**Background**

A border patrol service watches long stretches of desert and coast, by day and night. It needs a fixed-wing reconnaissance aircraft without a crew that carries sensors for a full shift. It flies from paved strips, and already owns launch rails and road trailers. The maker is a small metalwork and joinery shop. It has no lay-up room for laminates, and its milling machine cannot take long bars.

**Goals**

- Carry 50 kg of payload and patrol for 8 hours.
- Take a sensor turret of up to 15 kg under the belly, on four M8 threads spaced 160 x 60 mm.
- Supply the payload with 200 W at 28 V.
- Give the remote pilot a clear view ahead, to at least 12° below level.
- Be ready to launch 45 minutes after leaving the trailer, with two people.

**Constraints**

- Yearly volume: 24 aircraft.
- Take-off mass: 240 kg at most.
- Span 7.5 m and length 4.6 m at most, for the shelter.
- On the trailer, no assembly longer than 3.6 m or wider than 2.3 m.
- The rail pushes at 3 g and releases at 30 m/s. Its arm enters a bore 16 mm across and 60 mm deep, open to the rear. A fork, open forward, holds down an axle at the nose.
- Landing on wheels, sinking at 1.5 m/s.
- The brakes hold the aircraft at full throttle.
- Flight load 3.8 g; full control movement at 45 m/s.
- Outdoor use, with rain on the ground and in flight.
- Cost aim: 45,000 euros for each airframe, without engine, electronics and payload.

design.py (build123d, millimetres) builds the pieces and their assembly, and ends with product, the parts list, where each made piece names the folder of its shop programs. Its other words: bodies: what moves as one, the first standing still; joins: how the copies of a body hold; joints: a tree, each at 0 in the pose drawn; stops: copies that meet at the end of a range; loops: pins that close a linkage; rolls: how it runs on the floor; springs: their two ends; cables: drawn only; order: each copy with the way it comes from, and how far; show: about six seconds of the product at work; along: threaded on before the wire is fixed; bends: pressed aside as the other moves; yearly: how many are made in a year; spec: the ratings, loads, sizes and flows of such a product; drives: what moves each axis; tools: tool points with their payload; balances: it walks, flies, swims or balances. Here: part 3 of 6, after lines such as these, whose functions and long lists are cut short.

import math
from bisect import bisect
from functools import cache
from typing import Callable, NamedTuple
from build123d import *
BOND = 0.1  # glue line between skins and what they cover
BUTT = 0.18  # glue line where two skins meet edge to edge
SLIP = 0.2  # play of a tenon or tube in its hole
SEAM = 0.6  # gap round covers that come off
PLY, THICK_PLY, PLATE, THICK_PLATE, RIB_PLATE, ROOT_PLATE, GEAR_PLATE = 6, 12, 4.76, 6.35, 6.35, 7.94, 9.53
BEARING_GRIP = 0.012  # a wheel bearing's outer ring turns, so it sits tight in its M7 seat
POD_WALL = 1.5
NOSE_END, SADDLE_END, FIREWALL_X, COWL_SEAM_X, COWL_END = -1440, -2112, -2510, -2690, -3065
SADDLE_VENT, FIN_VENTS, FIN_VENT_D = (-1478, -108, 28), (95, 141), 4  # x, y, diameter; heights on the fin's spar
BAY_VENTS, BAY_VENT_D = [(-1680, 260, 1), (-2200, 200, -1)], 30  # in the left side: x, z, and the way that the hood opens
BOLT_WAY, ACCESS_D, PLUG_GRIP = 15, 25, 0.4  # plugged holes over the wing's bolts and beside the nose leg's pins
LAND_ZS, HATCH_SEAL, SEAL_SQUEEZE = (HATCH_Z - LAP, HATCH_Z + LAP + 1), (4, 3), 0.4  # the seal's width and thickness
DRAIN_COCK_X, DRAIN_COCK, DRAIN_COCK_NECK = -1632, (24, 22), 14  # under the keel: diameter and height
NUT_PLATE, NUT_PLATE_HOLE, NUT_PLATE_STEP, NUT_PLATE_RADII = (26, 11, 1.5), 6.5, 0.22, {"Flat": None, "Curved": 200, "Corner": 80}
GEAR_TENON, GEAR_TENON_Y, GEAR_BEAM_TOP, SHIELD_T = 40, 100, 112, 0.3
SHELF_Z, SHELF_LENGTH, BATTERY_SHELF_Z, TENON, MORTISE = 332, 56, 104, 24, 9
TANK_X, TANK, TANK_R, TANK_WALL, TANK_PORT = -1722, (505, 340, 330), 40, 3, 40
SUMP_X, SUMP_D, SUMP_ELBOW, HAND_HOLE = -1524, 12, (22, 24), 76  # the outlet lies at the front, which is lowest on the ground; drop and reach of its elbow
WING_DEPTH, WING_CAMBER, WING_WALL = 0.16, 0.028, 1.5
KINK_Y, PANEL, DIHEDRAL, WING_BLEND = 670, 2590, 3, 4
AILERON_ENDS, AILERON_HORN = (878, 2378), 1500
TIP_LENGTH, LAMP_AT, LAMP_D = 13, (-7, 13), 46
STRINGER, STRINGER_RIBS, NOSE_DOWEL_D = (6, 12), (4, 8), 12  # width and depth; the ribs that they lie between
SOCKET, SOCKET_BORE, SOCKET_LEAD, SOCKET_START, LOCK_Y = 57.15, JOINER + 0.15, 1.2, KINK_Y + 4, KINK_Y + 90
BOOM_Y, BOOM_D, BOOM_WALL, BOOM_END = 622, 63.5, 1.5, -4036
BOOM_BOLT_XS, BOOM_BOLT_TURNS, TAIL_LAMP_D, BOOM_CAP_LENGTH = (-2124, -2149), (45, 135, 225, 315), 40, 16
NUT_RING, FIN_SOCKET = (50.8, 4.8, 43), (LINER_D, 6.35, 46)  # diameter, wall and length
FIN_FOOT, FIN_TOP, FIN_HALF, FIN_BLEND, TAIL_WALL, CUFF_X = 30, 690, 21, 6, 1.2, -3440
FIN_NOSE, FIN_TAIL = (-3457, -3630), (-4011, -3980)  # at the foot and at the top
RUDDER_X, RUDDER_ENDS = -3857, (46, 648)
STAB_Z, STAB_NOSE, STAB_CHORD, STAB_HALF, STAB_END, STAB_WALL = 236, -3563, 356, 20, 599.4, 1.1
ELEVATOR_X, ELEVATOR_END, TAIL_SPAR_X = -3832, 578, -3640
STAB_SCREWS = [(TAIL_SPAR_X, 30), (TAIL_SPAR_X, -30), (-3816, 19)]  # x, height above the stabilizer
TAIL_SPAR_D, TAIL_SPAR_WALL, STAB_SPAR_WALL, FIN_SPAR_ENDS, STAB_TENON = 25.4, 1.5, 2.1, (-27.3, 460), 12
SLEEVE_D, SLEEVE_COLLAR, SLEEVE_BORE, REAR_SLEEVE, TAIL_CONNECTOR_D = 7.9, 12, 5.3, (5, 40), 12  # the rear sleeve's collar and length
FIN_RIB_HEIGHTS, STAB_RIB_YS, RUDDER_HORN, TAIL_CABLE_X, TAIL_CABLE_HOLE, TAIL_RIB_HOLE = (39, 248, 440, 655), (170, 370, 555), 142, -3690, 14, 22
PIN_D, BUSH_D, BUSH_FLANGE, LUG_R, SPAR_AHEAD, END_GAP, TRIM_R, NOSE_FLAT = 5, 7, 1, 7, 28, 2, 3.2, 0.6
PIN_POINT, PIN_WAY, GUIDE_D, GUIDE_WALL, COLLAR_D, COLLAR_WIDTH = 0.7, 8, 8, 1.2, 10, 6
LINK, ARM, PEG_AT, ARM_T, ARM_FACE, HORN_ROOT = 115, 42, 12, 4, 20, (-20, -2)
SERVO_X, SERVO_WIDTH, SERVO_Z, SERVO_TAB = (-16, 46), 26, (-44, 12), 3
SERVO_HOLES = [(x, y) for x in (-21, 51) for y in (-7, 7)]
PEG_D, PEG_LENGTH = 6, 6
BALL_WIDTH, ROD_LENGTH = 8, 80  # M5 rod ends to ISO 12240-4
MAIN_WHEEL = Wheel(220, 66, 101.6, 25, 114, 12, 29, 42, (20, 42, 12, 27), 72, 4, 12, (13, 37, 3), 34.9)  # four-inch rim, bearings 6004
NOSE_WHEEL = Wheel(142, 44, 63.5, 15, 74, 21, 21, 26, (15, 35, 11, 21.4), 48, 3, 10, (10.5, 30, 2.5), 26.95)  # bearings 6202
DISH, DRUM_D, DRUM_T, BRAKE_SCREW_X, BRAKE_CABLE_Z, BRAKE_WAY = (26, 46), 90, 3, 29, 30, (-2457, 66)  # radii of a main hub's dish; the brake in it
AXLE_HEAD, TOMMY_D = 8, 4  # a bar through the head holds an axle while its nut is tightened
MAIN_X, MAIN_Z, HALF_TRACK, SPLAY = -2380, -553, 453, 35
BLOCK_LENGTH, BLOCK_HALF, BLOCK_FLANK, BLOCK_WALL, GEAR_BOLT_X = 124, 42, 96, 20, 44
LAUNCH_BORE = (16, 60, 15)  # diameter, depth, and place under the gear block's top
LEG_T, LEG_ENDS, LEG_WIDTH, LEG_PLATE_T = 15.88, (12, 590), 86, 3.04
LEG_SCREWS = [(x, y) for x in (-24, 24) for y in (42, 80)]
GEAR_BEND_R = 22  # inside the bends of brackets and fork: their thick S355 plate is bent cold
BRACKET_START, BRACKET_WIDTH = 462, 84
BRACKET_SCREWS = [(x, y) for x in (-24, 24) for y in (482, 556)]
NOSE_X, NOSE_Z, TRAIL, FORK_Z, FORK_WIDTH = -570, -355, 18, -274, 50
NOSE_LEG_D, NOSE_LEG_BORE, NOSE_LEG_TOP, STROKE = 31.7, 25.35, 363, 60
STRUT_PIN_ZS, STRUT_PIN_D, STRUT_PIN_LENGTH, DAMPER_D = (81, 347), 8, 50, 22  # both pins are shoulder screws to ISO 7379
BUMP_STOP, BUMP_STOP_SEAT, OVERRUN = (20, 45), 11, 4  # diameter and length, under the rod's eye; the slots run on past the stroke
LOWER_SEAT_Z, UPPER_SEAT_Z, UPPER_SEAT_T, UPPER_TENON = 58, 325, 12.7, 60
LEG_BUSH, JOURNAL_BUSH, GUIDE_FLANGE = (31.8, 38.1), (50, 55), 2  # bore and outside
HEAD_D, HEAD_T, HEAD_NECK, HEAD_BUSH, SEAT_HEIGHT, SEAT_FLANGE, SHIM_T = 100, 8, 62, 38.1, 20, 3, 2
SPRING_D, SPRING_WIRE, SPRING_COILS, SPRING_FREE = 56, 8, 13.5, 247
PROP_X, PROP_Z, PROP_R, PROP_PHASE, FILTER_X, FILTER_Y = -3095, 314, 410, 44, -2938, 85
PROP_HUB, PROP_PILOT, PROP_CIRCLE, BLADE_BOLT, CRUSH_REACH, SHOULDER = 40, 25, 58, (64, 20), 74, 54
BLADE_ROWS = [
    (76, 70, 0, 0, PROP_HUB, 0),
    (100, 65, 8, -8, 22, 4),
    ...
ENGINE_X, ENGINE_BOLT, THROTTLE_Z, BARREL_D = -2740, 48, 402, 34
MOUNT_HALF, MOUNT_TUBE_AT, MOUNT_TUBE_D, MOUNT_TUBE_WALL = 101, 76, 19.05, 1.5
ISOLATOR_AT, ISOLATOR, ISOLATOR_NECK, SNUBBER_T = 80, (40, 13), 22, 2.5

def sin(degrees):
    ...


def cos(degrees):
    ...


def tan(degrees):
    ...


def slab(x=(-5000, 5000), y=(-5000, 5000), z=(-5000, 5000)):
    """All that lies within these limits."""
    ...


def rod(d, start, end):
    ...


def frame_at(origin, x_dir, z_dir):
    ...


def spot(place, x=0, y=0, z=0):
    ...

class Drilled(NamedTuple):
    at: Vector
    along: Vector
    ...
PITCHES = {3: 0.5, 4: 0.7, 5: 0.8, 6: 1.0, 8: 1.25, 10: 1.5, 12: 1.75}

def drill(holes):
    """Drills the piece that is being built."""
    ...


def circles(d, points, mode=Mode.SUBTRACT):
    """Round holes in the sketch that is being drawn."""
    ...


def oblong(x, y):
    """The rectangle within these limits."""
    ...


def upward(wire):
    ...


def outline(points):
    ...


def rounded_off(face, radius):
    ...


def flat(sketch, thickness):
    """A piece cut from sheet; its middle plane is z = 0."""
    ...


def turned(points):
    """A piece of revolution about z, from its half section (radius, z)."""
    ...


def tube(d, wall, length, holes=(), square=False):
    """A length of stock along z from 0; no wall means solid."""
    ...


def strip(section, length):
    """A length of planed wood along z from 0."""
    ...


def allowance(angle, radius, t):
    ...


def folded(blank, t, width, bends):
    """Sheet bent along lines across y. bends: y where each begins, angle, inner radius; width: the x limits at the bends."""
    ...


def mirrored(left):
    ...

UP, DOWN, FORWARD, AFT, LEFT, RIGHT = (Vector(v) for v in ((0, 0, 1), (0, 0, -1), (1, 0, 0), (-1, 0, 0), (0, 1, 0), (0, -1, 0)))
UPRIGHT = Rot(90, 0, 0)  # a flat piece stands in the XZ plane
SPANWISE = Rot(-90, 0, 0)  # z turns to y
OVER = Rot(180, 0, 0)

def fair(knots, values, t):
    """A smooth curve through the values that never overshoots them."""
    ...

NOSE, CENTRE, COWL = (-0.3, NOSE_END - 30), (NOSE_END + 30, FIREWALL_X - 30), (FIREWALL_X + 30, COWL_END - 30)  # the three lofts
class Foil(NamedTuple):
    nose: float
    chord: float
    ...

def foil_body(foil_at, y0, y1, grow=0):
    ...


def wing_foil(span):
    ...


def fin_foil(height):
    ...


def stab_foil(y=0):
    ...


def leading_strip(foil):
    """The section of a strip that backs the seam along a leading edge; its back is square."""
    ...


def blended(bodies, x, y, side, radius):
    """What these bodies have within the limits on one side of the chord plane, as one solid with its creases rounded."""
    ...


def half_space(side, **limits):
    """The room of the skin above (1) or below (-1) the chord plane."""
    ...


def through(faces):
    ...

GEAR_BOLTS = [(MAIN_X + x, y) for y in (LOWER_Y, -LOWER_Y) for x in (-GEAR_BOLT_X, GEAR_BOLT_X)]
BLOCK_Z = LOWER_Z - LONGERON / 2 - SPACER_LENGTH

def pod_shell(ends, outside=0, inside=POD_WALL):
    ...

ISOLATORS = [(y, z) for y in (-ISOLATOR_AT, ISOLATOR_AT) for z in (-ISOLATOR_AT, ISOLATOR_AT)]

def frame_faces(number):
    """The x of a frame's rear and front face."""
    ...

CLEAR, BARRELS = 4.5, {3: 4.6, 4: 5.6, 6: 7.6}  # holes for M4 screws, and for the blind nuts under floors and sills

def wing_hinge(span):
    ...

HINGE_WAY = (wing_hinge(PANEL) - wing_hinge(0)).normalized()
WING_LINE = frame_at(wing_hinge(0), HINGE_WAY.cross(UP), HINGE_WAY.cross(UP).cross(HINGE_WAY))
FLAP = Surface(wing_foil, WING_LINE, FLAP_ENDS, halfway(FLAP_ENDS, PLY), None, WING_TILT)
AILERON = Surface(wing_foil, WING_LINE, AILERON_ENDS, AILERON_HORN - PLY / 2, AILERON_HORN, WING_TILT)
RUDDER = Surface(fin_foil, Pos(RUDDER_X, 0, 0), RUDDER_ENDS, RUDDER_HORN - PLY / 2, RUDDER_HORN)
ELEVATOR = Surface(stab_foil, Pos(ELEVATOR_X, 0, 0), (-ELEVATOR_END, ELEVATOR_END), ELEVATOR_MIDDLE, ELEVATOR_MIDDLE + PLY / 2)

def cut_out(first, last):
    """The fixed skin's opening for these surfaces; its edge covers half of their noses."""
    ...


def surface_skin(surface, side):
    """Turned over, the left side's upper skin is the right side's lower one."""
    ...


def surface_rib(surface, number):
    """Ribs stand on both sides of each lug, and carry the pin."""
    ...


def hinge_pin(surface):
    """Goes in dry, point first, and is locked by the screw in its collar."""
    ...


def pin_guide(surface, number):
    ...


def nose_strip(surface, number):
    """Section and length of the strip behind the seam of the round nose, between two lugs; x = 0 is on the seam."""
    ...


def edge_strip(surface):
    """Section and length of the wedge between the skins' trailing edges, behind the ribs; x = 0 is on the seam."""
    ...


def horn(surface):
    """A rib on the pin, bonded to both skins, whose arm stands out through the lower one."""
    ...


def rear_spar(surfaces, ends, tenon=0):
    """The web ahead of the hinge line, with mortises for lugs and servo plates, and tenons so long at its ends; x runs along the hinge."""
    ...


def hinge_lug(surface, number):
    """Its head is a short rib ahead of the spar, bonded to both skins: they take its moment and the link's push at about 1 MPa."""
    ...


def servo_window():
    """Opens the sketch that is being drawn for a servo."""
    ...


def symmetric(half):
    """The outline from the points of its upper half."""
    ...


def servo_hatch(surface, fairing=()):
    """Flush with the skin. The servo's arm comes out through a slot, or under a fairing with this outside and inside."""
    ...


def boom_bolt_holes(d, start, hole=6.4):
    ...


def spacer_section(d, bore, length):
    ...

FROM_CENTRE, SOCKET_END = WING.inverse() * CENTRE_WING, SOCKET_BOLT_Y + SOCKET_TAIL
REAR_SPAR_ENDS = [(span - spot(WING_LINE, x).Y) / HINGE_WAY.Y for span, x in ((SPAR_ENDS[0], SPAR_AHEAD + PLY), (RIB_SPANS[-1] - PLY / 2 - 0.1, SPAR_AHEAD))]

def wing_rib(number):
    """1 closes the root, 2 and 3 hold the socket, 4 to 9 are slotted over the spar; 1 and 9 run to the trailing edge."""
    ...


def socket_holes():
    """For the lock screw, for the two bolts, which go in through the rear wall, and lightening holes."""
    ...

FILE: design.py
def make_left_joiner_socket():
    """Broached to slide on the joiner, with a lead-in at its mouth."""
    with BuildPart() as socket:
        add(tube(SOCKET, (SOCKET - SOCKET_BORE) / 2, SOCKET_END - SOCKET_START, socket_holes(), square=True))
        chamfer(socket.faces().sort_by(Axis.Z)[0].inner_wires()[0].edges(), SOCKET_LEAD)
    return socket.part


def make_right_joiner_socket():
    return mirrored(make_left_joiner_socket())


def make_wing_rear_spar():
    return rear_spar([FLAP, AILERON], REAR_SPAR_ENDS)


@cache
def make_left_wing_tip():
    """A flat end with a rounded edge, and a hollow spigot that goes into the skin."""
    tip = wing_foil(PANEL)
    rows = ((BOND, 0, 1), (TIP_LENGTH * 0.6, 1.5, 0.94), (TIP_LENGTH, 6, 0.78))  # span, set-back of the nose, share of the thickness
    with BuildPart() as cap:
        add(Solid.make_loft([Pos(0, y, 0) * UPRIGHT * Foil(tip.nose - back, tip.chord - back, tip.half * share, tip.camber).wire(WING_WALL) for y, back, share in rows]))
        extrude(Pos(0, BOND, 0) * UPRIGHT * tip.rib(tip.nose - 0.85 * tip.chord), amount=15, dir=RIGHT)
        extrude(Pos(0, BOND, 0) * UPRIGHT * tip.rib(tip.nose - 0.68 * tip.chord, gap=3), amount=15, dir=RIGHT, mode=Mode.SUBTRACT)
        drill([Drilled(Vector(LAMP_AT[0], TIP_LENGTH, LAMP_AT[1]), RIGHT, 16.2, 40), Drilled(wing_hinge(PANEL + TIP_LENGTH) - Vector(0, PANEL, 0), -HINGE_WAY, PIN_WAY, 40)])
    return cap.part


def make_right_wing_tip():
    return mirrored(make_left_wing_tip())


def servo_fairing(wall):
    """Covers the aileron servo's arm, and is open at the rear for the link."""
    rows = ((LINK - 37, 22, -57), (LINK + 27, 19, -56), (LINK + 77, 14, -38))  # x, half width, bottom
    with BuildPart() as fairing:
        for (x, half, bottom), shift in zip(rows, (-2 * wall, 0, -wall)):
            with BuildSketch(Plane((x + shift, AILERON_HORN + 3, bottom / 2 + wall), LEFT, FORWARD)):
                RectangleRounded(2 * (half - wall), -bottom, 9 - wall)
        loft(ruled=True)
    return WING_LINE * fairing.part


@cache
def make_left_aileron_hatch():
    return servo_hatch(AILERON, [servo_fairing(0), servo_fairing(2.5)])


def make_right_aileron_hatch():
    return mirrored(make_left_aileron_hatch())


# ================================================================================================ booms, fins, stabilizer
def boom_holes():
    top = lambda x: Vector(0, BOOM_D / 2, x - BOOM_END)
    return boom_bolt_holes(BOOM_D, BOOM_END) + [Drilled(top(TAIL_SPAR_X), RIGHT, TAIL_SPAR_D + 0.1, 12), Drilled(top(TAIL_CABLE_X), RIGHT, TAIL_CABLE_HOLE, 8)]


BOOM_LENGTH = SADDLE_END - SEAM - BOOM_END


def make_boom():
    return tube(BOOM_D, BOOM_WALL, BOOM_LENGTH, boom_holes())


def fin_socket_holes():
    d, _, length = FIN_SOCKET
    return [Drilled(Vector(0, d / 2, length / 2), RIGHT, TAIL_SPAR_D + 0.1, d + 2)]


def make_fin_socket():
    """Bonded into the boom; the fin's spar stands in both its walls."""
    return tube(*FIN_SOCKET, fin_socket_holes())


def make_boom_cap():
    bore, cuff = BOOM_D / 2 - BOOM_WALL - SLIP / 2, BOOM_D / 2 + TAIL_WALL
    return turned([(8.1, BOOM_CAP_LENGTH), (TAIL_LAMP_D / 2 + 3, BOOM_CAP_LENGTH), (cuff - 1, 5), (cuff, BUTT), (bore, BUTT), (bore, -13), (bore - 1, -14), (bore - 3, -14), (bore - 3, 0), (8.1, 4)])


@cache
def fin_body(side, grow):
    """Half of the fin and of the cuff by which it is bonded round the boom."""
    if side > 0:
        return fin_body(-1, grow).mirror(Plane.XY)
    past = 12 + 2 * (not grow)
    bodies = [foil_body(fin_foil, 10 - grow, FIN_TOP + 2 * past, grow), rod(BOOM_D + 2 * (BOND + grow), (CUFF_X + 2 * past, 0, 0), (BOOM_END - 2 * past, 0, 0))]
    return blended(bodies, (BOOM_END - past, CUFF_X + past), (-100, FIN_TOP + past), side, FIN_BLEND + TAIL_WALL - grow)


def fin_cuts(side):
    return [cut_out(RUDDER, RUDDER)] + [RUDDER.hatch()] * (side < 0)


def fin_skin_holes(side, cable):
    holes = [(x, STAB_Z + up, (SLEEVE_COLLAR if x == TAIL_SPAR_X else SLEEVE_D) + 0.1) for x, up in STAB_SCREWS]
    holes += [(TAIL_CABLE_X, STAB_Z, TAIL_CONNECTOR_D)] * cable + [(TAIL_SPAR_X, height, FIN_VENT_D) for height in FIN_VENTS if side > 0]
    return [Drilled(Vector(x, y, side * (FIN_HALF + 2)), UP * -side, d, 14) for x, y, d in holes]


def fin_skin(side, cable=False):
    with BuildPart() as skin:
        add(fin_body(side, TAIL_WALL))
        add(half_space(side, x=(BOOM_END, CUFF_X), y=(-90, FIN_TOP)), mode=Mode.INTERSECT)
        add(fin_body(side, 0) & slab(x=(FIN_TAIL[0] - TAIL_WALL, 0)), mode=Mode.SUBTRACT)
        add(rod(BOOM_D + 2 * BOND, (FIN_TAIL[0], 0, 0), (BOOM_END - 5, 0, 0)), mode=Mode.SUBTRACT)
        add(through(fin_cuts(side)), mode=Mode.SUBTRACT)
        drill(fin_skin_holes(side, cable))
    return skin.part


def make_plain_fin_skin():
    return fin_skin(1)


def make_slotted_fin_skin():
    return fin_skin(-1)


def make_cable_fin_skin():
    """The right fin's inner skin, which holds the elevator's socket."""
    return fin_skin(-1, cable=True)


def fin_dowel_at(height):
    """The axis of the dowel, which lies against both skins behind the swept leading edge."""
    foil, r = fin_foil(height), NOSE_DOWEL_D / 2 + BOND
    sweep = math.hypot(1, (FIN_NOSE[0] - FIN_NOSE[1]) / (FIN_TOP - FIN_FOOT))
    backs = [(x, foil.height(foil.nose - x, 1)) for x in (k / 20 for k in range(1, 200))]
    return Vector(foil.nose - max(x + sweep * math.sqrt(r * r - z * z) for x, z in backs if z < r), height, 0)


FIN_DOWEL_ENDS = fin_dowel_at(FIN_RIB_HEIGHTS[0] + PLY), fin_dowel_at(FIN_RIB_HEIGHTS[-1] - PLY)


def make_fin_nose_dowel():
    return tube(NOSE_DOWEL_D, 0, (FIN_DOWEL_ENDS[1] - FIN_DOWEL_ENDS[0]).length)


def fin_rib(number):
    height = FIN_RIB_HEIGHTS[number - 1]
    with BuildSketch() as rib:
        add(fin_foil(height + PLY / 2).rib(None if number in (1, 4) else RUDDER_X + SPAR_AHEAD + PLY + 0.1))
        if number in (2, 3):  # cut back behind the nose dowel
            low, high = FIN_DOWEL_ENDS
            back = (low + (high - low) * ((height + PLY / 2 - low.Y) / (high.Y - low.Y))).X - NOSE_DOWEL_D * 0.52 - BOND
            add(oblong((back, 0), (-50, 50)), mode=Mode.SUBTRACT)
        if number < 4:
            circles(TAIL_SPAR_D + SLIP, [(TAIL_SPAR_X, 0)])
        else:  # the hinge pin goes in through here
            circles(PIN_WAY, [(RUDDER_X, 0)])
        circles(TAIL_RIB_HOLE, [(TAIL_CABLE_X, 0), (TAIL_CABLE_X - 45, 0)])
    return flat(rib.sketch, PLY)


def make_fin_cap():
    with BuildSketch() as cap:
        add(upward(fin_foil(FIN_TOP).wire(TAIL_WALL)))
        circles(PIN_WAY, [(RUDDER_X, 0)])  # the rudder's pin is drawn through here
    return flat(cap.sketch, PLY)


def fin_spar_holes():
    return [Drilled(Vector(0, TAIL_SPAR_D / 2, STAB_Z + up - FIN_SPAR_ENDS[0]), RIGHT, SLEEVE_D + 0.1, TAIL_SPAR_D + 4) for _, up in STAB_SCREWS[:2]]


def make_fin_spar():
    return tube(TAIL_SPAR_D, TAIL_SPAR_WALL, FIN_SPAR_ENDS[1] - FIN_SPAR_ENDS[0], fin_spar_holes())


def make_fin_rear_spar():
    return rear_spar([RUDDER], (FIN_RIB_HEIGHTS[0] + PLY / 2 + 0.1, FIN_RIB_HEIGHTS[-1] - PLY / 2 - 0.1))


# Collar and whole length. Two front sleeves meet inside the fin's spar, and the screw clamps the spar between their collars.
FRONT_SLEEVE = (BOOM_Y - STAB_END - TAIL_SPAR_D / 2, BOOM_Y - STAB_END)


def sleeve_section(collar, length):
    """From the shank's end to the collar's."""
    return [(SLEEVE_D / 2 - 0.4, length), (SLEEVE_D / 2, length - 0.4), (SLEEVE_D / 2, collar), (SLEEVE_COLLAR / 2, collar), (SLEEVE_COLLAR / 2, 0)]


def sleeve(collar, length):
    return turned([(SLEEVE_BORE / 2, length), *sleeve_section(collar, length), (SLEEVE_BORE / 2, 0)])


def make_front_sleeve():
    return sleeve(*FRONT_SLEEVE)


def make_rear_sleeve():
    return sleeve(*REAR_SLEEVE)


STAB_INNER = STAB_END - THICK_PLATE - BOND
STAB_NOSE_STRIP, STAB_STRIP_END = leading_strip(stab_foil()), STAB_INNER - 1


def stab_skin(side):
    with BuildPart() as skin:
        add(foil_body(stab_foil, -STAB_INNER, STAB_INNER, STAB_WALL))
        add(foil_body(stab_foil, -STAB_END, STAB_END), mode=Mode.SUBTRACT)
        add(half_space(side, x=(ELEVATOR_X + ELEVATOR.radius(0) / 2, 0)), mode=Mode.INTERSECT)
        if side < 0:
            add(through([ELEVATOR.hatch()]), mode=Mode.SUBTRACT)
    return skin.part


def make_upper_stabilizer_skin():
    return stab_skin(1)


def make_lower_stabilizer_skin():
    return stab_skin(-1)


def make_stabilizer_nose_strip():
    return strip(STAB_NOSE_STRIP, 2 * STAB_STRIP_END)


def make_stabilizer_spar():
    """Square, so that ribs and end plates can't turn on it; the ribs wait at its middle while the plates are welded on."""
    return tube(TAIL_SPAR_D, STAB_SPAR_WALL, 2 * (STAB_END - 0.5), square=True)


def make_stabilizer_rear_spar():
    return rear_spar([ELEVATOR], (-STAB_INNER, STAB_INNER), THICK_PLATE - 0.5)


def make_stabilizer_rib():
    with BuildSketch() as rib:
        add(stab_foil().rib(ELEVATOR_X + SPAR_AHEAD + PLY + 0.1, BUTT))
        add(oblong((STAB_NOSE_STRIP[0][0] - BOND, 0), (-50, 50)), mode=Mode.SUBTRACT)
        with Locations((TAIL_SPAR_X, 0)):
            Rectangle(TAIL_SPAR_D + SLIP, TAIL_SPAR_D + SLIP, mode=Mode.SUBTRACT)
        circles(TAIL_RIB_HOLE, [(TAIL_CABLE_X, 0), (TAIL_CABLE_X - 45, 0)])
    return flat(rib.sketch, PLY)

def make_stabilizer_end_plate():
    """Welded to the spar; its rear end forks round the rear spar's tenon, beside the rear screw."""
    with BuildSketch() as plate:
        add(upward(stab_foil().wire(STAB_WALL, ELEVATOR_X + 8)))
        for x, up in STAB_SCREWS:
            with Locations((x, up / 2)):
                SlotCenterToCenter(abs(up), 14, rotation=90)
        circles(5.5, STAB_SCREWS)
        with Locations((TAIL_SPAR_X, 0)):
            Rectangle(TAIL_SPAR_D + SLIP, TAIL_SPAR_D + SLIP, mode=Mode.SUBTRACT)
        add(oblong((ELEVATOR_X, ELEVATOR_X + SPAR_AHEAD + PLY + BOND), (-STAB_TENON / 2 - BOND, STAB_TENON / 2 + BOND)), mode=Mode.SUBTRACT)
        circles(TAIL_CONNECTOR_D, [(TAIL_CABLE_X, 0)])
        circles(TAIL_RIB_HOLE, [(TAIL_CABLE_X - 45, 0), (TAIL_SPAR_X + 40, 0)])
    return flat(plate.sketch, THICK_PLATE)


# ---- The pieces of these families
def make_wing_rib_1():
    return wing_rib(1)


def make_wing_rib_2():
    return wing_rib(2)


def make_wing_rib_3():
    return wing_rib(3)


def make_wing_rib_4():
    return wing_rib(4)


def make_wing_rib_5():
    return wing_rib(5)


def make_wing_rib_6():
    return wing_rib(6)


def make_wing_rib_7():
    return wing_rib(7)


def make_wing_rib_8():
    return wing_rib(8)


def make_wing_rib_9():
    return wing_rib(9)


def make_fin_rib_1():
    return fin_rib(1)


def make_fin_rib_2():
    return fin_rib(2)


def make_fin_rib_3():
    return fin_rib(3)


def make_fin_rib_4():
    return fin_rib(4)


def make_flap_skin_a():
    return surface_skin(FLAP, 1)


def make_flap_skin_b():
    return surface_skin(FLAP, -1)


def make_flap_rib_1():
    return surface_rib(FLAP, 0)


def make_flap_rib_2():
    return surface_rib(FLAP, 1)


def make_flap_rib_3():
    return surface_rib(FLAP, 2)


def make_aileron_skin_a():
    return surface_skin(AILERON, 1)


def make_aileron_skin_b():
    return surface_skin(AILERON, -1)


def make_aileron_rib_1():
    return surface_rib(AILERON, 0)


def make_aileron_rib_2():
    return surface_rib(AILERON, 1)


def make_aileron_rib_3():
    return surface_rib(AILERON, 2)


def make_rudder_skin_a():
    return surface_skin(RUDDER, 1)


def make_rudder_skin_b():
    return surface_skin(RUDDER, -1)


def make_rudder_rib_1():
    return surface_rib(RUDDER, 0)


def make_rudder_rib_2():
    return surface_rib(RUDDER, 1)


def make_rudder_rib_3():
    return surface_rib(RUDDER, 2)


def make_elevator_skin():
    return surface_skin(ELEVATOR, 1)


def make_slotted_elevator_skin():
    return surface_skin(ELEVATOR, -1)


def make_elevator_rib():
    return surface_rib(ELEVATOR, 0)


def make_flap_pin():
    return hinge_pin(FLAP)


def make_aileron_pin():
    return hinge_pin(AILERON)


def make_rudder_pin():
    return hinge_pin(RUDDER)


def make_elevator_pin():
    return hinge_pin(ELEVATOR)


def make_flap_guide():
    return pin_guide(FLAP, 0)


def make_inner_aileron_guide():
    return pin_guide(AILERON, 0)


def make_outer_aileron_guide():
    return pin_guide(AILERON, 1)


def make_lower_rudder_guide():
    return pin_guide(RUDDER, 0)


def make_upper_rudder_guide():
    return pin_guide(RUDDER, 1)


def make_elevator_guide():
    return pin_guide(ELEVATOR, 0)


def make_flap_lug_1():
    return hinge_lug(FLAP, 0)


def make_flap_lug_2():
    return hinge_lug(FLAP, 1)


def make_flap_lug_3():
    return hinge_lug(FLAP, 2)


def make_aileron_lug_1():
    return hinge_lug(AILERON, 0)


def make_aileron_lug_2():
    return hinge_lug(AILERON, 1)


def make_aileron_lug_3():
    return hinge_lug(AILERON, 2)


def make_rudder_lug_1():
    return hinge_lug(RUDDER, 0)


def make_rudder_lug_2():
    return hinge_lug(RUDDER, 1)


def make_rudder_lug_3():
    return hinge_lug(RUDDER, 2)


def make_elevator_lug():
    return hinge_lug(ELEVATOR, 0)


def make_flap_nose_strip():
    return strip(*nose_strip(FLAP, 1))


def make_inner_aileron_nose_strip():
    return strip(*nose_strip(AILERON, 0))


def make_outer_aileron_nose_strip():
    return strip(*nose_strip(AILERON, 1))


def make_lower_rudder_nose_strip():
    return strip(*nose_strip(RUDDER, 0))


def make_upper_rudder_nose_strip():
    return strip(*nose_strip(RUDDER, 1))


def make_elevator_nose_strip():
    return strip(*nose_strip(ELEVATOR, 0))


def make_flap_edge_strip():
    return strip(*edge_strip(FLAP))


def make_aileron_edge_strip():
    return strip(*edge_strip(AILERON))


def make_rudder_edge_strip():
    return strip(*edge_strip(RUDDER))


def make_elevator_edge_strip():
    return strip(*edge_strip(ELEVATOR))


def make_aileron_horn():
    return horn(AILERON)


def make_rudder_horn():
    return horn(RUDDER)


def make_elevator_horn():
    return horn(ELEVATOR)


# ================================================================================================ main gear
LEG = frame_at((MAIN_X, BLOCK_HALF, BLOCK_Z), FORWARD, (0, cos(SPLAY), sin(SPLAY)))  # y runs down the left leg, z out of its face


def gear_block_section():
    foot = Vector(BLOCK_HALF + BLOCK_FLANK * sin(SPLAY), -BLOCK_FLANK * cos(SPLAY))
    toe = foot - Vector(cos(SPLAY), sin(SPLAY)) * BLOCK_WALL
    half = [(BLOCK_HALF, 0), (foot.X, foot.Y), (toe.X, toe.Y), (toe.X + (toe.Y + 30) * tan(SPLAY), -30)]
    face = outline(half + [(-x, y) for x, y in half[::-1]])
    return face.fillet_2d(12, [v for v in face.vertices() if abs(v.Y + 30) < 0.01])


def gear_block_holes():
    holes = [Drilled(Vector(y, 0, x - MAIN_X), RIGHT, 8, 18, True, 4) for x, y in GEAR_BOLTS]
    for side in (1, -1):
        inward = Vector(-side * cos(SPLAY), -sin(SPLAY), 0)
        holes += [Drilled(Vector(side * (BLOCK_HALF + y * sin(SPLAY)), -y * cos(SPLAY), x), inward, 8, BLOCK_WALL + 5, True) for x, y in LEG_SCREWS]
    d, depth, under = LAUNCH_BORE
    return holes + [Drilled(Vector(0, -under, -BLOCK_LENGTH / 2), UP, d, depth)]


def make_gear_block():
    with BuildPart() as block:
        extrude(gear_block_section(), amount=BLOCK_LENGTH / 2, both=True)
        drill(gear_block_holes())
    return block.part


def make_main_leg():
    with BuildSketch() as leg:
        add(outline([(side * w / 2, y) for side, rows in ((1, 1), (-1, -1)) for w, y in ((BLOCK_LENGTH, LEG_ENDS[0]), (BLOCK_LENGTH, BLOCK_FLANK), (LEG_WIDTH, BRACKET_START), (LEG_WIDTH, LEG_ENDS[1]))[::rows]]))
        fillet(leg.vertices().group_by(Axis.Y)[0] + leg.vertices().group_by(Axis.Y)[-1], 8)
        circles(9, LEG_SCREWS)
        circles(6, BRACKET_SCREWS)
    return flat(leg.sketch, LEG_T)


def make_leg_plate():
    """Spreads the clamp of the four screws over the leg's root."""
    with BuildSketch() as plate:
        add(rounded_off(oblong((-BLOCK_LENGTH / 2, BLOCK_LENGTH / 2), (LEG_ENDS[0], BLOCK_FLANK)), 8))
        circles(9, LEG_SCREWS)
    return flat(plate.sketch, LEG_PLATE_T)


BRACKET_KNEE = (HALF_TRACK - MAIN_WHEEL.stand_off - GEAR_PLATE - BLOCK_HALF - LEG_T * cos(SPLAY)) / sin(SPLAY)
BRACKET_BEND = (BRACKET_KNEE - GEAR_BEND_R * tan(SPLAY / 2), -SPLAY, GEAR_BEND_R)
BRACKET_AXLE = BRACKET_BEND[0] + allowance(SPLAY, GEAR_BEND_R, GEAR_PLATE) + spot(LEG, 0, BRACKET_KNEE, LEG_T).Z - MAIN_Z - GEAR_BEND_R * tan(SPLAY / 2)


def axle_bracket_blank():
    half = BRACKET_WIDTH / 2
    with BuildSketch() as blank:
        add(outline([(side * x, y) for side, rows in ((1, 1), (-1, -1)) for x, y in ((half, BRACKET_START), (half, BRACKET_AXLE), (18, BRACKET_AXLE + 24))[::rows]]))
        fillet(blank.vertices(), 8)
        circles(7, BRACKET_SCREWS + [(side * BRAKE_SCREW_X, BRACKET_AXLE) for side in (1, -1)] + [(0, BRACKET_AXLE - BRAKE_CABLE_Z)])
        circles(MAIN_WHEEL.bearing[0] + 0.3, [(0, BRACKET_AXLE)])
    return blank.face()


def make_axle_bracket():
    return folded(axle_bracket_blank(), GEAR_PLATE, (-BRACKET_WIDTH / 2, BRACKET_WIDTH / 2), [BRACKET_BEND])


# ---- Wheels: z runs outward along the axle from the wheel's middle
def hub_bore(wheel):
    """Between the bearings; the pilot ring lies in it."""
    return wheel.bearing[1] - 4


def bearing_gap(wheel):
    return 2 * (wheel.boss - wheel.bearing[2])


def hub_sections(wheel):
    """Outside and inside of a half hub, both from the joint face outward."""
    seat, bore, step, rim, face = (wheel.bearing[1] - BEARING_GRIP) / 2, hub_bore(wheel) / 2, bearing_gap(wheel) / 2, wheel.rim / 2, wheel.boss
    outer = [(rim - 1, 0), (rim, 1), (rim, wheel.bead), (wheel.flange / 2, wheel.bead), (wheel.flange / 2, face - 0.5), (wheel.flange / 2 - 0.5, face)]
    inner = [(bore, 0), (bore, step), (seat, step), (seat, face - 0.5), (seat + 0.5, face)]
    return outer, inner


def hub_bolts(wheel):
    return [(wheel.bolt_circle / 2 * cos(a), wheel.bolt_circle / 2 * sin(a)) for a in range(0, 360, 360 // wheel.bolts)]


def hub_holes(wheel):
    holes = [Drilled(Vector(x, y, wheel.web), DOWN, 5.3, wheel.web + 3) for x, y in hub_bolts(wheel)]
    if wheel is MAIN_WHEEL:  # lightening holes between the bolts
        holes += [Drilled(Vector(x, y, wheel.web).rotate(Axis.Z, 45), DOWN, 16, wheel.web + 8) for x, y in hub_bolts(wheel)]
    return holes


def half_hub(wheel):
    outer, inner = hub_sections(wheel)
    with BuildPart() as hub:
        add(turned(outer + inner[::-1]))
        if wheel is MAIN_WHEEL:
            add(ring(2 * DISH[0], 2 * DISH[1], wheel.web, wheel.boss), mode=Mode.SUBTRACT)
        drill(hub_holes(wheel))
    return hub.part


def axle_section(wheel):
    """From the threaded end out to the head. The journal carries both bearings whole, and runs on into the bracket or fork."""
    r, thread, pitch, back = wheel.bearing[0] / 2 - 0.01, wheel.thread / 2, PITCHES[wheel.thread], -wheel.stand_off - GEAR_PLATE
    shoulder, tip, head = back + 1, back - wheel.washer[2] - wheel.thread * 1.5, wheel.bearing[0] / 2 + 3
    return [(thread - pitch * 0.7, tip), (thread, tip + pitch * 0.7), (thread, shoulder), (r - 0.4, shoulder), (r, shoulder + 0.4), (r, wheel.boss), (head, wheel.boss), (head, wheel.boss + AXLE_HEAD)]


def axle_holes(wheel):
    r, end = axle_section(wheel)[-1]
    return [Drilled(Vector(0, r, end - AXLE_HEAD / 2), RIGHT, TOMMY_D, 2 * r + 3)]


def axle(wheel):
    section = axle_section(wheel)
    with BuildPart() as piece:
        add(turned([(0, section[0][1]), *section, (0, section[-1][1])]))
        drill(axle_holes(wheel))
    return piece.part


def distance_tube_section(wheel):
    bore = wheel.bearing[0]
    return spacer_section(bore + 4, bore + 0.5, bearing_gap(wheel))


def pilot_section(wheel):
    """A ring across the joint keeps the bearing seats of both half hubs in line."""
    return spacer_section(hub_bore(wheel) - 0.04, wheel.pilot_bore, bearing_gap(wheel) - 0.4)


def make_main_hub_half():
    return half_hub(MAIN_WHEEL)


def make_nose_hub_half():
    return half_hub(NOSE_WHEEL)


def make_main_axle():
    return axle(MAIN_WHEEL)


def make_nose_axle():
    return axle(NOSE_WHEEL)


def make_main_distance_tube():
    return turned(distance_tube_section(MAIN_WHEEL))


def make_nose_distance_tube():
    return turned(distance_tube_section(NOSE_WHEEL))


def make_main_hub_pilot():
    return turned(pilot_section(MAIN_WHEEL))


def make_nose_hub_pilot():
    return turned(pilot_section(NOSE_WHEEL))


# ================================================================================================ nose gear
# The leg runs in two bronze bushes 250 apart. Its two pins are drawn through plugged holes in the left side, and their nuts are held through frame 2.
# The head's pin comes out while the aircraft stands on the leg. As the nose is then jacked up, the spring's seat comes down on the lower bush
# and holds the spring, which frees the seat's pin; the leg drops from the belly with its damper.
FORK_BEND = (NOSE_WHEEL.stand_off - GEAR_BEND_R, -90, GEAR_BEND_R)
FORK_KNEE = FORK_BEND[0] + allowance(90, GEAR_BEND_R, GEAR_PLATE)
FORK_AXLE = FORK_KNEE + FORK_Z - GEAR_BEND_R - NOSE_Z
LEG_FOOT = FORK_Z + GEAR_PLATE


def nose_fork_blank():
    """The arm sweeps back, so that the tyre trails the steering axis by 9 on the ground."""
    corners = Vector(0, 0), Vector(0, FORK_KNEE + 8), Vector(-TRAIL, FORK_AXLE)
    with BuildSketch() as blank:
        for start, end in zip(corners, corners[1:]):
            SlotCenterPoint((start + end) / 2, end, FORK_WIDTH)
        circles(NOSE_WHEEL.bearing[0] + 0.3, [(-TRAIL, FORK_AXLE)])
    return blank.face()


def nose_fork_holes():
    """The leg's drain lies next to the bend, so it is drilled after bending."""
    return [Drilled(Vector(0, 0, GEAR_PLATE), DOWN, 7, GEAR_PLATE + 4)]


def make_nose_fork():
    """The leg stands on the flat; where the bend falls away under it, the weld fills the groove."""
    with BuildPart() as fork:
        add(folded(nose_fork_blank(), GEAR_PLATE, (-FORK_WIDTH / 2, FORK_WIDTH / 2), [FORK_BEND]))
        drill(nose_fork_holes())
    return fork.part


def cross_hole(d, z):
    return [Drilled(Vector(0, d / 2, z), RIGHT, STRUT_PIN_D, d + 4)]


STRUT_SLOT = (STRUT_PIN_ZS[1] - STROKE - OVERRUN - LEG_FOOT, STRUT_PIN_D + 0.1, STROKE + OVERRUN)  # centre of its lower end, width, length between centres


def nose_leg_holes():
    return cross_hole(NOSE_LEG_D, STRUT_PIN_ZS[0] - LEG_FOOT)


def make_nose_leg():
    """The head's pin runs in its two slots, steers it and stops it when extended; the damper's bump stop ends its stroke."""
    with BuildPart() as leg:
        add(tube(NOSE_LEG_D, (NOSE_LEG_D - NOSE_LEG_BORE) / 2, NOSE_LEG_TOP - LEG_FOOT, nose_leg_holes()))
        with BuildSketch(Plane.XZ):
            with Locations((0, STRUT_SLOT[0] + STRUT_SLOT[2] / 2)):
                SlotCenterToCenter(STRUT_SLOT[2], STRUT_SLOT[1], rotation=90)
        extrude(amount=NOSE_LEG_D, both=True, mode=Mode.SUBTRACT)
    return leg.part


SPRING_FOOT, SPRING_PILOT = STRUT_PIN_ZS[0] + SEAT_HEIGHT / 2, 10


def spring_seat_sections():
    """Outside and bore, both from the spigot in the spring downward; z = 0 is under the spring."""
    spigot, bore, collar = SPRING_D / 2 - SPRING_WIRE - 0.3, LEG_BUSH[0] / 2, STRUT_PIN_LENGTH / 2 - 0.03
    outer = [(spigot - 1, SPRING_PILOT), (spigot, SPRING_PILOT - 1), (spigot, 0), (SPRING_D / 2, 0), (SPRING_D / 2, -SEAT_FLANGE), (collar, -SEAT_FLANGE), (collar, -SEAT_HEIGHT)]
    return outer, [(bore + 0.5, SPRING_PILOT), (bore, SPRING_PILOT - 0.5), (bore, -SEAT_HEIGHT)]


def spring_seat_holes():
    return cross_hole(STRUT_PIN_LENGTH, -SEAT_HEIGHT / 2)


def make_spring_seat():
    outer, inner = spring_seat_sections()
    with BuildPart() as seat:
        add(turned(outer + inner[::-1]))
        drill(spring_seat_holes())
    return seat.part


HEAD_Z = UPPER_SEAT_Z - ARM_FACE + 1
HEAD_THRUST, HEAD_PIN = UPPER_SEAT_Z - GUIDE_FLANGE - 0.1 - HEAD_Z, STRUT_PIN_ZS[1] - HEAD_Z


def steering_head_sections():
    """The outside from the journal down to the disc, and the bore from the disc up; z = 0 is over the spring."""
    journal, top, seat, depth, way = JOURNAL_BUSH[0] / 2 - 0.03, HEAD_PIN + STRUT_PIN_D, LEG_BUSH[1] / 2, HEAD_BUSH - SPRING_PILOT, (NOSE_LEG_D + 1.3) / 2
    outer = [(journal - 0.5, top), (journal, top - 0.5), (journal, HEAD_THRUST), (HEAD_NECK / 2, HEAD_THRUST), (HEAD_NECK / 2, HEAD_T), (HEAD_D / 2, HEAD_T), (HEAD_D / 2, 0)]
    return outer, [(seat + 0.5, 0), (seat, 0.5), (seat, depth), (way, depth), (way, top)]


def steering_head_holes():
    return [Drilled(Vector(0, side * ARM, HEAD_T), DOWN, 5, HEAD_T + 4, True) for side in (1, -1)] + cross_hole(JOURNAL_BUSH[0], HEAD_PIN)


def make_steering_head():
    outer, inner = steering_head_sections()
    with BuildPart() as head:
        add(turned(outer + inner))
        drill(steering_head_holes())
    return head.part


def seat_plate(t, bore, halves, tenon, holes, servo=False):
    """Spans frames 1 and 2; the origin is on the steering axis. halves: its half widths at the rear, at the axis and in front."""
    rear, front = frame_faces(2)[1] - NOSE_X, frame_faces(1)[0] - NOSE_X
    with BuildSketch() as plate:
        add([symmetric(list(zip((rear, 0, front), halves))), oblong((rear - THICK_PLY, front + THICK_PLY), (-tenon / 2, tenon / 2))])
        for x, d in ((0, bore), *holes):
            circles(d, [(x, 0)])
        if servo:
            with Locations((LINK, 0)):
                servo_window()
    return flat(plate.sketch, t)


def make_lower_seat_plate():
    """Its rear shoulders push the wheel's drag into the ends of the lower longerons."""
    return seat_plate(GEAR_PLATE, LEG_BUSH[1], (43, 31, 18), TENON, [(-70, 50), (50, 32), (94, 26), (134, 20)])


def make_upper_seat_plate():
    """Takes the spring and the damper: 220 MPa beside the bore at 5.5 kN."""
    return seat_plate(UPPER_SEAT_T, JOURNAL_BUSH[1], (34, 60, 34), UPPER_TENON, [(-76, 46), (62, 44)], servo=True)


SPRING_FITTED = HEAD_Z - SPRING_FOOT


def make_nose_spring():
    return tube(SPRING_D, SPRING_WIRE, SPRING_FITTED)


# ================================================================================================ engine mount and propeller
ENGINE_BOLTS = [(y, z) for y in (-ENGINE_BOLT, ENGINE_BOLT) for z in (-ENGINE_BOLT, ENGINE_BOLT)]
MOUNT_TUBES = [(MOUNT_TUBE_AT * cos(a), MOUNT_TUBE_AT * sin(a)) for a in range(0, 360, 90)]
FIREWALL_BACK = frame_faces(7)[0]
MOUNT_FRONT = FIREWALL_BACK - SHIELD_T - SNUBBER_T - ISOLATOR[1]
MOUNT_TUBE_LENGTH = MOUNT_FRONT - ENGINE_X - 2 * PLATE
PROP_BOLTS = [(PROP_CIRCLE / 2 * cos(a), PROP_CIRCLE / 2 * sin(a)) for a in range(30, 360, 60)]
BLADE_TURNS = (0, 120, 240)
BLADE_GROOVE = (SHOULDER - BOND, CRUSH_REACH + 0.4)  # across both faces of the shank
BLADE_BOLTS = [tuple(Vector(BLADE_BOLT[0], side * BLADE_BOLT[1]).rotate(Axis.Z, a))[:2] for a in BLADE_TURNS for side in (1, -1)]


def make_mount_plate():
    """The front of the welded engine mount; each corner lies between two rubber cushions on a through bolt"""
    with BuildSketch() as plate:
        RectangleRounded(2 * MOUNT_HALF, 2 * MOUNT_HALF, MOUNT_HALF - ISOLATOR_AT)
        RectangleRounded(120, 120, 24, mode=Mode.SUBTRACT)
        circles(ISOLATOR_NECK, ISOLATORS)
        circles(5, MOUNT_TUBES)
    return flat(plate.sketch, PLATE)


def make_engine_plate():
    """The mount's rear end"""
    with BuildSketch() as plate:
        Circle(MOUNT_TUBE_AT + 14)
        circles(104, [(0, 0)])
        circles(9, ENGINE_BOLTS)
        circles(5, MOUNT_TUBES)
    return flat(plate.sketch, PLATE)


def make_mount_tube():
    return tube(MOUNT_TUBE_D, MOUNT_TUBE_WALL, MOUNT_TUBE_LENGTH)


def blade_point(radius, share, side):
    """A point of a blade's front (1) or back (-1) face, at that share of its width from the leading edge."""
    width, lead, trail, edge, crown = (fair([r[0] for r in BLADE_ROWS], column, radius) for column in list(zip(*BLADE_ROWS))[1:])
    hump = 6.75 * share * (1 - share) ** 2 * 0.6 + 1.6 * share * (1 - share)
    return Vector(radius, (share - 0.5) * width, lead + (trail - lead) * share + side * edge / 2 + crown * hump * (side > 0))


def blade_root():
    """The plan of a blade's shank: the three meet in mitres round the pilot."""
    reach, half, apex = BLADE_ROWS[0][0], BLADE_ROWS[0][1] / 2, BOND / 2 / sin(60)
    with BuildSketch() as root:
        add(outline([(apex, 0), (apex + half / tan(60), -half), (reach, -half), (reach, half), (apex + half / tan(60), half)]))
        circles(PROP_PILOT + 0.4, [(0, 0)])
        circles(8.5, blade_holes())
    return root.sketch


def blade_holes():
    return [PROP_BOLTS[0], PROP_BOLTS[-1], *BLADE_BOLTS[:2]]


def make_propeller_blade():
    """Its grain runs from hub to tip. Thrust is along +z, turning clockwise as seen from ahead."""
    root = BLADE_ROWS[0][0]
    sections = []
    for k in range(43):
        radius = root + (PROP_R - root) * k / 42
        front = [blade_point(radius, share / 6, 1) for share in range(7)]
        back = [blade_point(radius, share, -1) for share in (1, 0)]
        sections.append(Wire([Edge.make_spline(front, parameters=list(range(7))), *(Edge.make_line(a, b) for a, b in zip([front[-1], *back], [*back, front[0]]))]))
    with BuildPart() as blade:
        extrude(blade_root(), amount=PROP_HUB / 2, both=True)
        add(Solid.make_loft(sections))
        add([slab(BLADE_GROOVE, z=(side * (PROP_HUB / 2 - THICK_PLATE), side * PROP_HUB)) for side in (1, -1)], mode=Mode.SUBTRACT)
    return blade.part


def crush_plate_blank():
    half = BLADE_ROWS[0][1] / 2
    arm = [Vector(CRUSH_REACH, -half), Vector(CRUSH_REACH, half), Vector(half / tan(60), half)]
    with BuildSketch() as plate:
        add(rounded_off(outline([corner.rotate(Axis.Z, a) for a in BLADE_TURNS for corner in arm]), 12))
        circles(PROP_PILOT + 0.1, [(0, 0)])
        circles(8.5, PROP_BOLTS + BLADE_BOLTS)
    return flat(plate.sketch, 2 * THICK_PLATE)


def make_crush_plate():
    """One on each side of the hub. A lip on each arm hooks the blade's shoulder, so the bolts only clamp: the pull of 14 kN
    bears on the end grain at 16 MPa and shears the root at 2.5 MPa."""
    with BuildPart() as plate:
        add(crush_plate_blank())
        with BuildSketch():
            RegularPolygon(SHOULDER, 3, major_radius=False, rotation=60)
        extrude(amount=THICK_PLATE, mode=Mode.SUBTRACT)
    return plate.part


# ================================================================================================ bought parts, drawn simply
BUTTON_HEADS = {3: (5.7, 1.65), 4: (7.6, 2.2), 5: (9.5, 2.75), 6: (10.5, 3.3), 8: (14, 4.4)}  # ISO 7380
LOCK_NUTS = {5: (8, 4.7, 6.2), 6: (10, 5.2, 7), 8: (13, 6.8, 9.2), 10: (16, 8.4, 11.4), 12: (18, 10.8, 14.4)}  # ISO 7040


def headed(d, length, head, key):
    with BuildPart() as screw:
        add(turned([(0, -length), (d / 2 - 0.5, -length), (d / 2, 0.5 - length), (d / 2, 0), *head, (0, head[-1][1])]))
        with BuildSketch(Plane.XY.offset(head[-1][1])):
            RegularPolygon(key / 2, 6, major_radius=False)
        extrude(amount=-head[-1][1] * 0.55, mode=Mode.SUBTRACT)
    return screw.part


def button_screw(d, length):
    across, high = BUTTON_HEADS[d]
    return headed(d, length, [(across / 2, 0), (across / 2, high * 0.15), (across * 0.45, high * 0.4), (across * 0.24, high)], d * 0.62)


def cap_screw(length, d=8):
    return headed(d, length, [(0.75 * d + 0.5, 0), (0.75 * d + 0.5, 0.9 * d), (0.65 * d + 0.6, d)], d / 2 + 2)


def tapping_screw(d, length):
    return turned([(0, -length), (0.3, -length), (d / 2, 0.8 * d - length), (d / 2, 0), (0.94 * d, 0), (0.94 * d, 0.48 * d), (0.63 * d, 0.83 * d), (0, 0.83 * d)])


def countersunk_screw(d, length):
    """ISO 10642; the top of its head is z = 0."""
    head = 0.62 * d
    with BuildPart() as screw:
        add(Pos(0, 0, -head) * headed(d, length - head, [(d / 2 + head, head)], head))
    return screw.part


def lock_nut(d):
    return hexagon_nut(d, *LOCK_NUTS[d])


def hexagon_nut(d, flats, body, high):
    with BuildPart() as nut:
        with BuildSketch():
            RegularPolygon(flats / 2, 6, major_radius=False)
        extrude(amount=body)
        add(rod(flats * 0.9, (0, 0, 0), (0, 0, high)))
        add(rod(d, (0, 0, 0), (0, 0, high)), mode=Mode.SUBTRACT)
    return nut.part


def ring(bore, outside, z0, z1):
    return turned([(bore / 2, z0), (outside / 2, z0), (outside / 2, z1), (bore / 2, z1)])


def flanged(bore, body, length, flange, thickness):
    """The flange stands on z = 0, and the body goes down from it."""
    return turned([(bore / 2, -length), (body / 2, -length), (body / 2, 0), (flange / 2, 0), (flange / 2, thickness), (bore / 2, thickness)])


def blind_nut(d):
    return flanged(d, BARRELS[d] - 0.1, PLY - 0.5, 3 * d + 2, 1)


def make_pin_collar():
    """Its axis is y, and its screw comes from above."""
    with BuildPart() as collar:
        add(SPANWISE * ring(PIN_D + 0.04, COLLAR_D, -COLLAR_WIDTH / 2, COLLAR_WIDTH / 2))
        add(rod(3, (0, 0, 0), (0, 0, COLLAR_D)), mode=Mode.SUBTRACT)
    return collar.part


def make_brake_drum():
    """Sits in the inner half hub's dish, on the hub's bolts."""
    r, floor, lip = DRUM_D / 2, -MAIN_WHEEL.web, 5 - MAIN_WHEEL.stand_off
    with BuildPart() as drum:
        add(turned([(DISH[0] + 0.1, floor), (r, floor), (r, lip), (r - DRUM_T, lip), (r - DRUM_T, floor - DRUM_T), (DISH[0] + 0.1, floor - DRUM_T)]))
        drill([Drilled(Vector(x, y, floor), DOWN, 5.3, DRUM_T + 1) for x, y in hub_bolts(MAIN_WHEEL)])
    return drum.part


BRAKE_SCREWS, BRAKE_THREAD = [(side * BRAKE_SCREW_X, 0) for side in (1, -1)], 11.4


def make_wheel_brake():
    """The back plate with its shoes, magnet and driver; its boss spaces the wheel from the bracket."""
    back, bearing, bore, shoe = -MAIN_WHEEL.stand_off, -MAIN_WHEEL.boss, MAIN_WHEEL.bearing[0] / 2 + 0.1, DRUM_D / 2 - DRUM_T - 0.5
    section = [(bore, back), (DRUM_D / 2 + 2, back), (DRUM_D / 2 + 2, back + 4), (shoe, back + 4), (shoe, -20), (DISH[0] + 2, -20), (DISH[0] + 2, bearing - 1), (13, bearing - 1), (13, bearing), (bore, bearing)]
    with BuildPart() as brake:
        add(turned(section))
        drill([Drilled(Vector(x, y, back), UP, 6, BRAKE_THREAD) for x, y in BRAKE_SCREWS])
    return brake.part


def damper_half(d, length):
    """From its eye, which lies on z = 0 along y; the eye's rubber-mounted bush fills the leg's bore."""
    with BuildPart() as half:
        add([rod(18, (0, -5, 0), (0, 5, 0)), rod(12, (0, -11, 0), (0, 11, 0)), rod(8, (0, 0, 0), (0, 0, 14)), rod(d, (0, 0, 12), (0, 0, length))])
        add(rod(STRUT_PIN_D, (0, -12, 0), (0, 12, 0)), mode=Mode.SUBTRACT)
        if d == DAMPER_D:
            add(rod(8.1, (0, 0, length), (0, 0, length - STROKE - 30)), mode=Mode.SUBTRACT)
        else:
            add(rod(BUMP_STOP[0], (0, 0, BUMP_STOP_SEAT - 3), (0, 0, BUMP_STOP_SEAT)))
    return half.part


def make_bump_stop():
    """On the damper's rod; it is squeezed over the last 15 of the stroke."""
    d, length = BUMP_STOP
    return turned([(4, 0), (d / 2, 0), (d / 2, length - 10), (d / 2 - 3, length), (4, length)])


def make_strut_pin():
    """A shoulder screw with an M6 end; its head bears on z = 0."""
    r, length = STRUT_PIN_D / 2 - 0.015, STRUT_PIN_LENGTH
    with BuildPart() as pin:
        add(headed(6, length + 11, [(6.5, 0), (6.5, 5), (6, 5.5)], 4))
        add(turned([(0, -length), (r - 0.4, -length), (r, 0.4 - length), (r, 0), (0, 0)]))
    return pin.part


def inner_ring(wheel):
    return ring(wheel.bearing[0], wheel.bearing[3], 0, wheel.bearing[2])


def outer_ring(wheel):
    return ring(wheel.bearing[3] + 0.1, wheel.bearing[1], 0, wheel.bearing[2])


def tyre(wheel):
    """Foam-cored, so it has no valve; its beads are stretched onto the rim."""
    rim, flange, crown = 0.975 * wheel.rim / 2, wheel.flange / 2 + 0.5, wheel.tyre / 2
    widest = flange + (crown - flange) * 0.45
    with BuildPart() as rubber:
        with BuildSketch(Plane.XZ):
            with BuildLine():
                Polyline((flange, wheel.bead), (rim, wheel.bead), (rim, -wheel.bead), (flange, -wheel.bead))
                ThreePointArc((flange, wheel.bead), ((flange + widest) / 2, wheel.width * 0.472), (widest, wheel.width / 2))
                ThreePointArc((flange, -wheel.bead), ((flange + widest) / 2, -wheel.width * 0.472), (widest, -wheel.width / 2))
                Spline((widest, wheel.width / 2), (widest + (crown - widest) * 0.72, wheel.width * 0.36), (crown, 0), (widest + (crown - widest) * 0.72, -wheel.width * 0.36), (widest, -wheel.width / 2), tangents=((1, 0), (-1, 0)))
            make_face()
        revolve(axis=Axis.Z)
    return rubber.part


def make_servo():
    """The shaft is the z axis; the tabs bear on z = 0."""
    half = (-SERVO_WIDTH / 2, SERVO_WIDTH / 2)
    with BuildPart() as case:
        add(slab(SERVO_X, half, SERVO_Z))
        fillet(case.edges().filter_by(Axis.Z), 2)
        add(slab((SERVO_X[0] - 10, SERVO_X[1] + 10), half, (0, SERVO_TAB)))
        drill([Drilled(Vector(x, y, SERVO_TAB), DOWN, 4.4, SERVO_TAB + 1) for x, y in SERVO_HOLES] + [Drilled(Vector(0, 0, SERVO_Z[1]), DOWN, 8.1, 12)])
    return case.part


def servo_arm(*holes):
    """The output shaft with its arm, which has holes for M5 screws at these radii along x."""
    with BuildPart() as arm:
        with BuildSketch(Plane.XY.offset(ARM_FACE - ARM_T)):
            with Locations(((max(holes) + min(*holes, 0)) / 2, 0)):
                SlotCenterToCenter(max(holes) - min(*holes, 0), 14)
            circles(5.1, [(x, 0) for x in holes])
        extrude(amount=ARM_T)
        add([rod(8, (0, 0, 0.2), (0, 0, ARM_FACE)), rod(14, (0, 0, SERVO_Z[1] + 0.2), (0, 0, ARM_FACE))])
    return arm.part


def make_rod_end():
    with BuildPart() as housing:
        Cylinder(9, 6)
        add([rod(6, (7, 0, 0), (13, 0, 0)), rod(9, (11, 0, 0), (27, 0, 0))])
        Sphere(5.6, mode=Mode.SUBTRACT)
        add(rod(5, (14, 0, 0), (28, 0, 0)), mode=Mode.SUBTRACT)
    return housing.part


def make_rod_end_ball():
    with BuildPart() as ball:
        Sphere(5.55)
        add(slab(z=(-BALL_WIDTH / 2, BALL_WIDTH / 2)), mode=Mode.INTERSECT)
        Cylinder(2.52, BALL_WIDTH, mode=Mode.SUBTRACT)
    return ball.part


def make_flap_servo_yoke():
    """The output shaft of a flap's servo, with a cross bar and two pegs."""
    with BuildPart() as yoke:
        with BuildSketch(Plane.XY.offset(ARM_FACE - ARM_T)):
            RectangleRounded(2 * PEG_AT + PEG_D + 1, 15, 4)
        extrude(amount=ARM_T)
        add([rod(8, (0, 0, 0.2), (0, 0, ARM_FACE)), rod(14, (0, 0, SERVO_Z[1] + 0.2), (0, 0, ARM_FACE))])
        add([rod(PEG_D, (x, 0, ARM_FACE), (x, 0, ARM_FACE + PEG_LENGTH)) for x in (-PEG_AT, PEG_AT)])
    return yoke.part


def nut_plate(base):
    (length, width, t), r = NUT_PLATE, NUT_PLATE_RADII[base]
    with BuildPart() as plate:
        Box(length, width, 5, align=(Align.CENTER, Align.CENTER, Align.MAX))
        if r:
            add(rod(2 * r, (0, -width, -r), (0, width, -r)), mode=Mode.INTERSECT)
        add(rod(2 * (r - t), (0, -width, -r), (0, width, -r)) if r else slab(z=(-6, -t)), mode=Mode.SUBTRACT)
        if not r:  # room for the cover's paint
            add(slab(x=(0.2, length), z=(-NUT_PLATE_STEP, 1)), mode=Mode.SUBTRACT)
        add(rod(8, (NUT_PLATE_HOLE, 0, -1), (NUT_PLATE_HOLE, 0, -5)))
        drill([Drilled(Vector(NUT_PLATE_HOLE, 0, 0), DOWN, 4, 6)])
    return plate.part


def lifting_eye(d, length, collar):
    """The ring lies in the XZ plane, which is that of the sling."""
    with BuildPart() as eye:
        add(turned([(0, -length), (d / 2 - 0.5, -length), (d / 2, 0.5 - length), (d / 2, 0), (collar / 2, 0), (collar / 2, 3), (0.6 * d, 7), (0, 7)]))
        with Locations((0, 0, 16)):
            Torus(10, 1.5 + d / 5, rotation=(90, 0, 0))
    return eye.part


def blanking_plug(d, length=5, flange=2, high=1):
    """Its flange stands on z = 0, and its body is drawn as it springs into a hole of that diameter."""
    r = (d + PLUG_GRIP) / 2
    return turned([(0, -length), (r - 1, -length), (r, 1 - length), (r, 0), (d / 2 + flange, 0), (d / 2 + flange - 1, high), (0, high)])


def make_sump_outlet():
    """An elbow whose nipple points aft, between the longerons."""
    drop, reach = SUMP_ELBOW
    with BuildPart() as outlet:
        add([OVER * blanking_plug(SUMP_D, TANK_WALL + 1, 4, 4), rod(10, (0, 0, 0), (0, 0, -drop - 5)), rod(BARB_D, (0, 0, -drop), (-reach, 0, -drop))])
    return outlet.part


def make_drain_cock():
    """Opens as a sampling cup is pushed up into it; its shoulder lies on z = 0."""
    (d, high), neck = DRAIN_COCK, (DRAIN_COCK_NECK - BOND) / 2
    return turned([(0, -8), (3, -8), (3, -high), (d / 2 - 2, -high), (d / 2, 2 - high), (d / 2, 0), (neck, 0), (neck, 8), (BARB_D / 2, 8), (BARB_D / 2, 22), (0, 22)])


def make_bay_vent():
    """A clamshell that is open toward x."""
    r = (BAY_VENT_D - BOND) / 2
    with BuildPart() as vent:
        Sphere(r + 1)
        Sphere(r - 1, mode=Mode.SUBTRACT)
        add(slab(x=(-50, 4), z=(0, 50)), mode=Mode.INTERSECT)
        add(flanged(2 * r - 3, 2 * r, 4, 2 * r + 8, 1))
    return vent.part

def make_hatch_seal():
    """Runs along the top of both lands and across the front of frame 4; drawn at its free thickness."""
    (width, thickness), face = HATCH_SEAL, frame_faces(4)[1]
    with BuildPart() as seal:
        add(pod_shell(NOSE, POD_WALL - SEAL_SQUEEZE, POD_WALL - SEAL_SQUEEZE + thickness))
        add(slab(x=(face, 0), z=(LAND_ZS[1], 700)), mode=Mode.INTERSECT)
        add(slab(x=(face + width, 0), z=(LAND_ZS[1] + width, 700)), mode=Mode.SUBTRACT)
    return seal.part


def lamp(d):
    dome = [(d * 0.44 * cos(a), 5 + d * 0.46 * sin(a)) for a in (0, 45, 90)]
    with BuildPart() as lens:
        with BuildSketch(Plane.XZ):
            with BuildLine():
                Polyline((0, dome[2][1]), (0, -12), (8, -12), (8, 0), (d / 2, 0), (d / 2, 5), dome[0])
                ThreePointArc(*dome)
            make_face()
        revolve(axis=Axis.Z)
    return lens.part


def make_pitot_tube():
    return turned([(0, -40), (4, -40), (4, 0), (7, 0), (7, 5), (3, 10), (3, 24), (1, 24), (1, 12), (0, 12)])


NIPPLES, BARB_D = {"feed": -13, "filler": 0, "vent": 13}, 5.4  # for push-lock petrol hose 5 x 8, which needs no clamp


def make_tank_fitting():
    """A rubber stopper, drawn as its screw swells it in the tank's port, with three nipples that go through."""
    neck = TANK_PORT / 2 + 0.6
    with BuildPart() as fitting:
        add(turned([(0, -12), (neck - 2, -12), (neck + 1, -5), (neck, -TANK_WALL - 0.3), (neck, 0), (27, 0), (27, 6), (0, 6)]))
        add([rod(BARB_D, (x, 0, -22), (x, 0, 26)) for x in NIPPLES.values()])
    return fitting.part
